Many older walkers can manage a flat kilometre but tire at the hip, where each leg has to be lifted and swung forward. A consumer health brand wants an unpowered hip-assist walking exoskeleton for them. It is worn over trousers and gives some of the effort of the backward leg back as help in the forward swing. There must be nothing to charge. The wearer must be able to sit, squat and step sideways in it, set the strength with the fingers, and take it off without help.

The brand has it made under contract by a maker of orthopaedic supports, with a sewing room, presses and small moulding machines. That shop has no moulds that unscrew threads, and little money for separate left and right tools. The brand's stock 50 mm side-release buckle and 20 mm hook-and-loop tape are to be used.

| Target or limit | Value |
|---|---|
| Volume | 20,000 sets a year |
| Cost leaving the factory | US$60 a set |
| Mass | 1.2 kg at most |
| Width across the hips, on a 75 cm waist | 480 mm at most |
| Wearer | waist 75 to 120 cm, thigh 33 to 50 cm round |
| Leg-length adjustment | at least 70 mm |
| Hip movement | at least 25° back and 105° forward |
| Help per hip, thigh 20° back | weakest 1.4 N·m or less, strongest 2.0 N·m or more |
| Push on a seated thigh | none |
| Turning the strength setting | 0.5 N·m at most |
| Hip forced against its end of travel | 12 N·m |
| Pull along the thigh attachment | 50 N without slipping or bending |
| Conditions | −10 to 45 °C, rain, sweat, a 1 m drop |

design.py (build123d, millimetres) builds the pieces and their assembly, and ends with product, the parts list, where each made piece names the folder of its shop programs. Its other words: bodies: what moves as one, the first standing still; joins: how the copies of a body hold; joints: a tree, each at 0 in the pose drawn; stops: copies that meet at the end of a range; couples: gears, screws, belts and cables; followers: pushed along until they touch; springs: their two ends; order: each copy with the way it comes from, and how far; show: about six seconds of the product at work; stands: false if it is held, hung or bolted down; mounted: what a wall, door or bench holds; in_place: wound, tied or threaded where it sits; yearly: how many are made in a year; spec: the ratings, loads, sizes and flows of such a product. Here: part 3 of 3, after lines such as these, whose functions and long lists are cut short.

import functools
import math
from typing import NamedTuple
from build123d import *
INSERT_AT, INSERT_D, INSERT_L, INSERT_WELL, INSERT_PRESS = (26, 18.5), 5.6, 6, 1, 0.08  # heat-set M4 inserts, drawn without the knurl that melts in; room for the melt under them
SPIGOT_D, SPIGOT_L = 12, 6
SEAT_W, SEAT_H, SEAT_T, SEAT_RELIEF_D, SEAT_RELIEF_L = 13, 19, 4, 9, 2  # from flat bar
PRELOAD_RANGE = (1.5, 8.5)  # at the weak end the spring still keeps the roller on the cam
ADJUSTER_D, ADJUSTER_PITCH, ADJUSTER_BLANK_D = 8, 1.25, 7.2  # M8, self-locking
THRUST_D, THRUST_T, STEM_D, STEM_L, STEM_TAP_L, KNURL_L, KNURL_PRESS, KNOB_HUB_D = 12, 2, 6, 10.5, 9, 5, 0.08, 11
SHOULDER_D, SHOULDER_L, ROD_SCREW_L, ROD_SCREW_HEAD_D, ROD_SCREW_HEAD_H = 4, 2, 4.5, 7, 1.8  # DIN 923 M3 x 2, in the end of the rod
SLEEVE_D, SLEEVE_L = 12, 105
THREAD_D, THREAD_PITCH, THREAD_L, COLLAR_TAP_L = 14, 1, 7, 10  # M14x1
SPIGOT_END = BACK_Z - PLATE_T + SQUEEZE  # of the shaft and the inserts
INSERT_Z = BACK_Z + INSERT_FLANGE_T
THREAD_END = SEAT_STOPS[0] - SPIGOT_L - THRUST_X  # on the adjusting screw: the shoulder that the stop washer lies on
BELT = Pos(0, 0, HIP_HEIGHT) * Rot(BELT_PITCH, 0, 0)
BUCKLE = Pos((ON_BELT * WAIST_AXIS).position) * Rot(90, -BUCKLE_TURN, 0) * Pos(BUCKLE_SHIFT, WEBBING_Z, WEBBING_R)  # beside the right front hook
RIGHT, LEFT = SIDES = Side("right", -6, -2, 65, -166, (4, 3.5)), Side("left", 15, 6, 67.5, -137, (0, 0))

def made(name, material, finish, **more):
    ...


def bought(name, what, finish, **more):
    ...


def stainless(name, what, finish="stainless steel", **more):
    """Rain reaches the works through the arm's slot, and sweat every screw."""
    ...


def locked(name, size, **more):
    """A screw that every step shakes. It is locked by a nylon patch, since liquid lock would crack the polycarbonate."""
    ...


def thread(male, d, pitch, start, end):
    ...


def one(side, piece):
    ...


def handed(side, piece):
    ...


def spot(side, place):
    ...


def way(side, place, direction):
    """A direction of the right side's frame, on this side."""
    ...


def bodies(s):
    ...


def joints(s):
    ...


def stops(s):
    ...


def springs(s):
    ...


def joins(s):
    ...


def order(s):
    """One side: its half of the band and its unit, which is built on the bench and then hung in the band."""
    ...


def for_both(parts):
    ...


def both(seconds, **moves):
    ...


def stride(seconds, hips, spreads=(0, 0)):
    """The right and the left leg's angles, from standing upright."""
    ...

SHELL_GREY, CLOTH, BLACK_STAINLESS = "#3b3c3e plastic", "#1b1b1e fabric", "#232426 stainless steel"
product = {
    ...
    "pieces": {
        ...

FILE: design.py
        **made("Left hip plate", "PC", "#2e2f31 plastic"),
        **made("Belt hook", "aluminium 5052-H32", "#232428 anodised aluminium"),
        **bought("Standoff", "STANDOFF M4x4", "zinc steel"),
        **stainless("Hook washer", "ISO7089 M4", BLACK_STAINLESS),
        **locked("Hook screw", "ISO7380 M4x5"),
        **stainless("Mounting washer", "large washer ISO 7093, 4.3 x 12 x 1, A2", BLACK_STAINLESS),
        **locked("Mounting screw", "ISO7380 M4x8"),
        **made("Inner shell", "PC", SHELL_GREY),
        **made("Cover", "PC", SHELL_GREY),
        **made("Insert", "brass C360", "brass", threads=[thread(False, 4, 0.7, INSERT_Z - SPIGOT_END, -INSERT_L)]),
        **stainless("Shell screw", "TAPPING 2.9x16 A2", BLACK_STAINLESS),
        **made("Bumper", "rubber NBR", "black rubber"),
        **made("Pivot shaft", "stainless steel 303", "stainless steel"),
        **made("Cam", "sintered steel", "nickel steel"),
        **bought("Pivot bush", "flanged polymer plain bearing ISO 3547, 8 x 10 x 5.5, flange 15", "#d8d2b8 plastic", material="acetal (POM)"),
        **made("Right arm", "alloy steel 42CrMo4", "#3b3c3e paint"),
        **made("Left arm", "alloy steel 42CrMo4", "#3b3c3e paint"),
        **locked("Arm screw", "ISO10642 M3x8"),
        **made("Slider", "acetal (POM)", "white plastic"),
        **stainless("Roller", "BEARING 624, stainless, 2RS, greased for life", material="stainless steel 420"),
        **stainless("Roller inner ring", "BEARING 624, stainless, 2RS, greased for life", material="stainless steel 420"),
        **stainless("Roller spacer", "spacer ring 4.1 x 6 x 1, A2"),
        **stainless("Roller pin", "ISO2338 4x12"),
        **made("Main spring", "spring steel", "zinc steel"),
        **made("Spring seat", "brass C360", "brass", threads=[thread(False, ADJUSTER_D, ADJUSTER_PITCH, SEAT_T - SEAT_RELIEF_L, -SPIGOT_L)]),
        **made("Adjusting screw", "cold-heading steel C10C", "zinc steel", set=True,
               threads=[thread(True, ADJUSTER_D, ADJUSTER_PITCH, -THRUST_T - ADJUSTER_PITCH, THREAD_END)]),
        **stainless("Stop washer", "ISO7089 M6"),
        **stainless("Thrust washer", "large washer ISO 7093, 6.4 x 18 x 1.6, A2"),
        **made("Detent spring", "stainless steel 304", "stainless steel"),
        **stainless("Detent ball", "BALL 3", material="stainless steel 420"),
        **made("Knob", "PA6", SHELL_GREY),
        **locked("Knob screw", "ISO10642 M3x10"),
        **made("Hinge block", "aluminium 6061-T6", "#3b3c3e anodised aluminium"),
        **bought("Hinge bush", "polymer plain bearing ISO 3547, 6 x 8 x 8", "#2a2a2d plastic", material="acetal (POM)"),
        **made("Right thigh rod", "alloy steel 42CrMo4", "#232426 zinc steel"),
        **made("Left thigh rod", "alloy steel 42CrMo4", "#232426 zinc steel"),
        **locked("Rod screw", "shoulder screw DIN 923 M3 x 2", threads=[thread(True, 3, 0.5, 0, -ROD_SCREW_L)]),
        **stainless("Cross pin", "spring pin ISO 8752 2 x 8, A2"),
        **made("Guide bush", "acetal (POM)", "white plastic"),
        **made("Sleeve", "PA6-GF30", SHELL_GREY, threads=[thread(True, THREAD_D, THREAD_PITCH, SLEEVE_L, SLEEVE_L - THREAD_L)]),
        **made("Collet", "acetal (POM)", "black plastic"),
        **made("Collar", "acetal (POM)", SHELL_GREY, threads=[thread(False, THREAD_D, THREAD_PITCH, 0, COLLAR_TAP_L)]),
        **made("Leg strap", "fabric", "#1d1e26 fabric"),
        **made("Hook tab", "fabric", CLOTH),
        **made("Thigh pad", "foam", "#1d1e26 fabric"),  # neoprene, sold with jersey laminated on both faces; its cut edge needs no binding
    },
    "bodies": {"frame": [handed(s, "waist pad") for s in SIDES], **bodies(RIGHT), **bodies(LEFT)},
    "joins": [["Waist webbing-1", "Buckle socket-1", "linked"], ["Waist webbing-1", "Buckle plug-1", "linked"], ["Back pad-1", "Waist webbing-1", "sew"], *for_both(joins)],
    "joints": for_both(joints),
    "stops": for_both(stops),
    "springs": for_both(springs),
    "couples": [{"follows": f"{s.name} preload", "drive": f"{s.name} knob", "ratio": -ADJUSTER_PITCH / 360, "between": [one(s, "Spring seat"), one(s, "Adjusting screw")]} for s in SIDES],
    "followers": for_both(lambda s: [{"joint": f"{s.name} follower", "between": [one(s, "Roller"), one(s, "Cam")], "toward": -1},
                                     {"joint": f"{s.name} detent", "between": [one(s, "Detent ball"), one(s, "Knob")], "toward": 1}]),
    "order": [*for_both(order), {"put": ["Back pad-1"], "from": way(RIGHT, BELT, (0, 0, 1)), "travel": 110},
              {"put": ["Buckle socket-1", "Buckle plug-1"], "from": way(RIGHT, BELT * BUCKLE, (0, 0, 1)), "travel": 30}, {"put": ["Waist webbing-1"], "in_place": "threaded"}],
    "show": [both(0.3, collar=180), both(0.5, length=-45), both(0.5, length=0), both(0.6, collar=0, knob=-360),
             stride(0.6, (25, -20)), stride(0.7, (-20, 25)), stride(0.7, (25, -20)), stride(0.7, (-20, 25)), stride(0.6, (0, 5), (0, 25)), stride(0.8, (-10, 85)),
             stride(0.7, (RIGHT.hip, LEFT.hip), (RIGHT.spread, LEFT.spread))],
    "stands": False,
    "mounted": [handed(s, "waist pad") for s in SIDES],  # worn on the waist
    # The aid is wholly mechanical: it has no motor, board, cable or supply.
    "spec": {
        "grams": 920,
        "use": "held, outdoor", "celsius": [-10, 45], "drop_mm": 1000,
        "work": [{"drive": f"{s.name} knob", "by": "finger", "out": f"{s.name} preload", "travel": PRELOAD_RANGE[1] - PRELOAD_RANGE[0], "newtons": 100} for s in SIDES],
        "loads": for_both(lambda s: [{"joint": f"{s.name} hip", "newton_metres": 12},  # 30 N at the strap against a stop; the spring gives 2.6 N m at most
                                     {"on": one(s, "Sleeve"), "newtons": 50, "way": way(s, s.sleeve, (0, 0, -1)), "at": spot(s, s.strap)}]),
    },
}
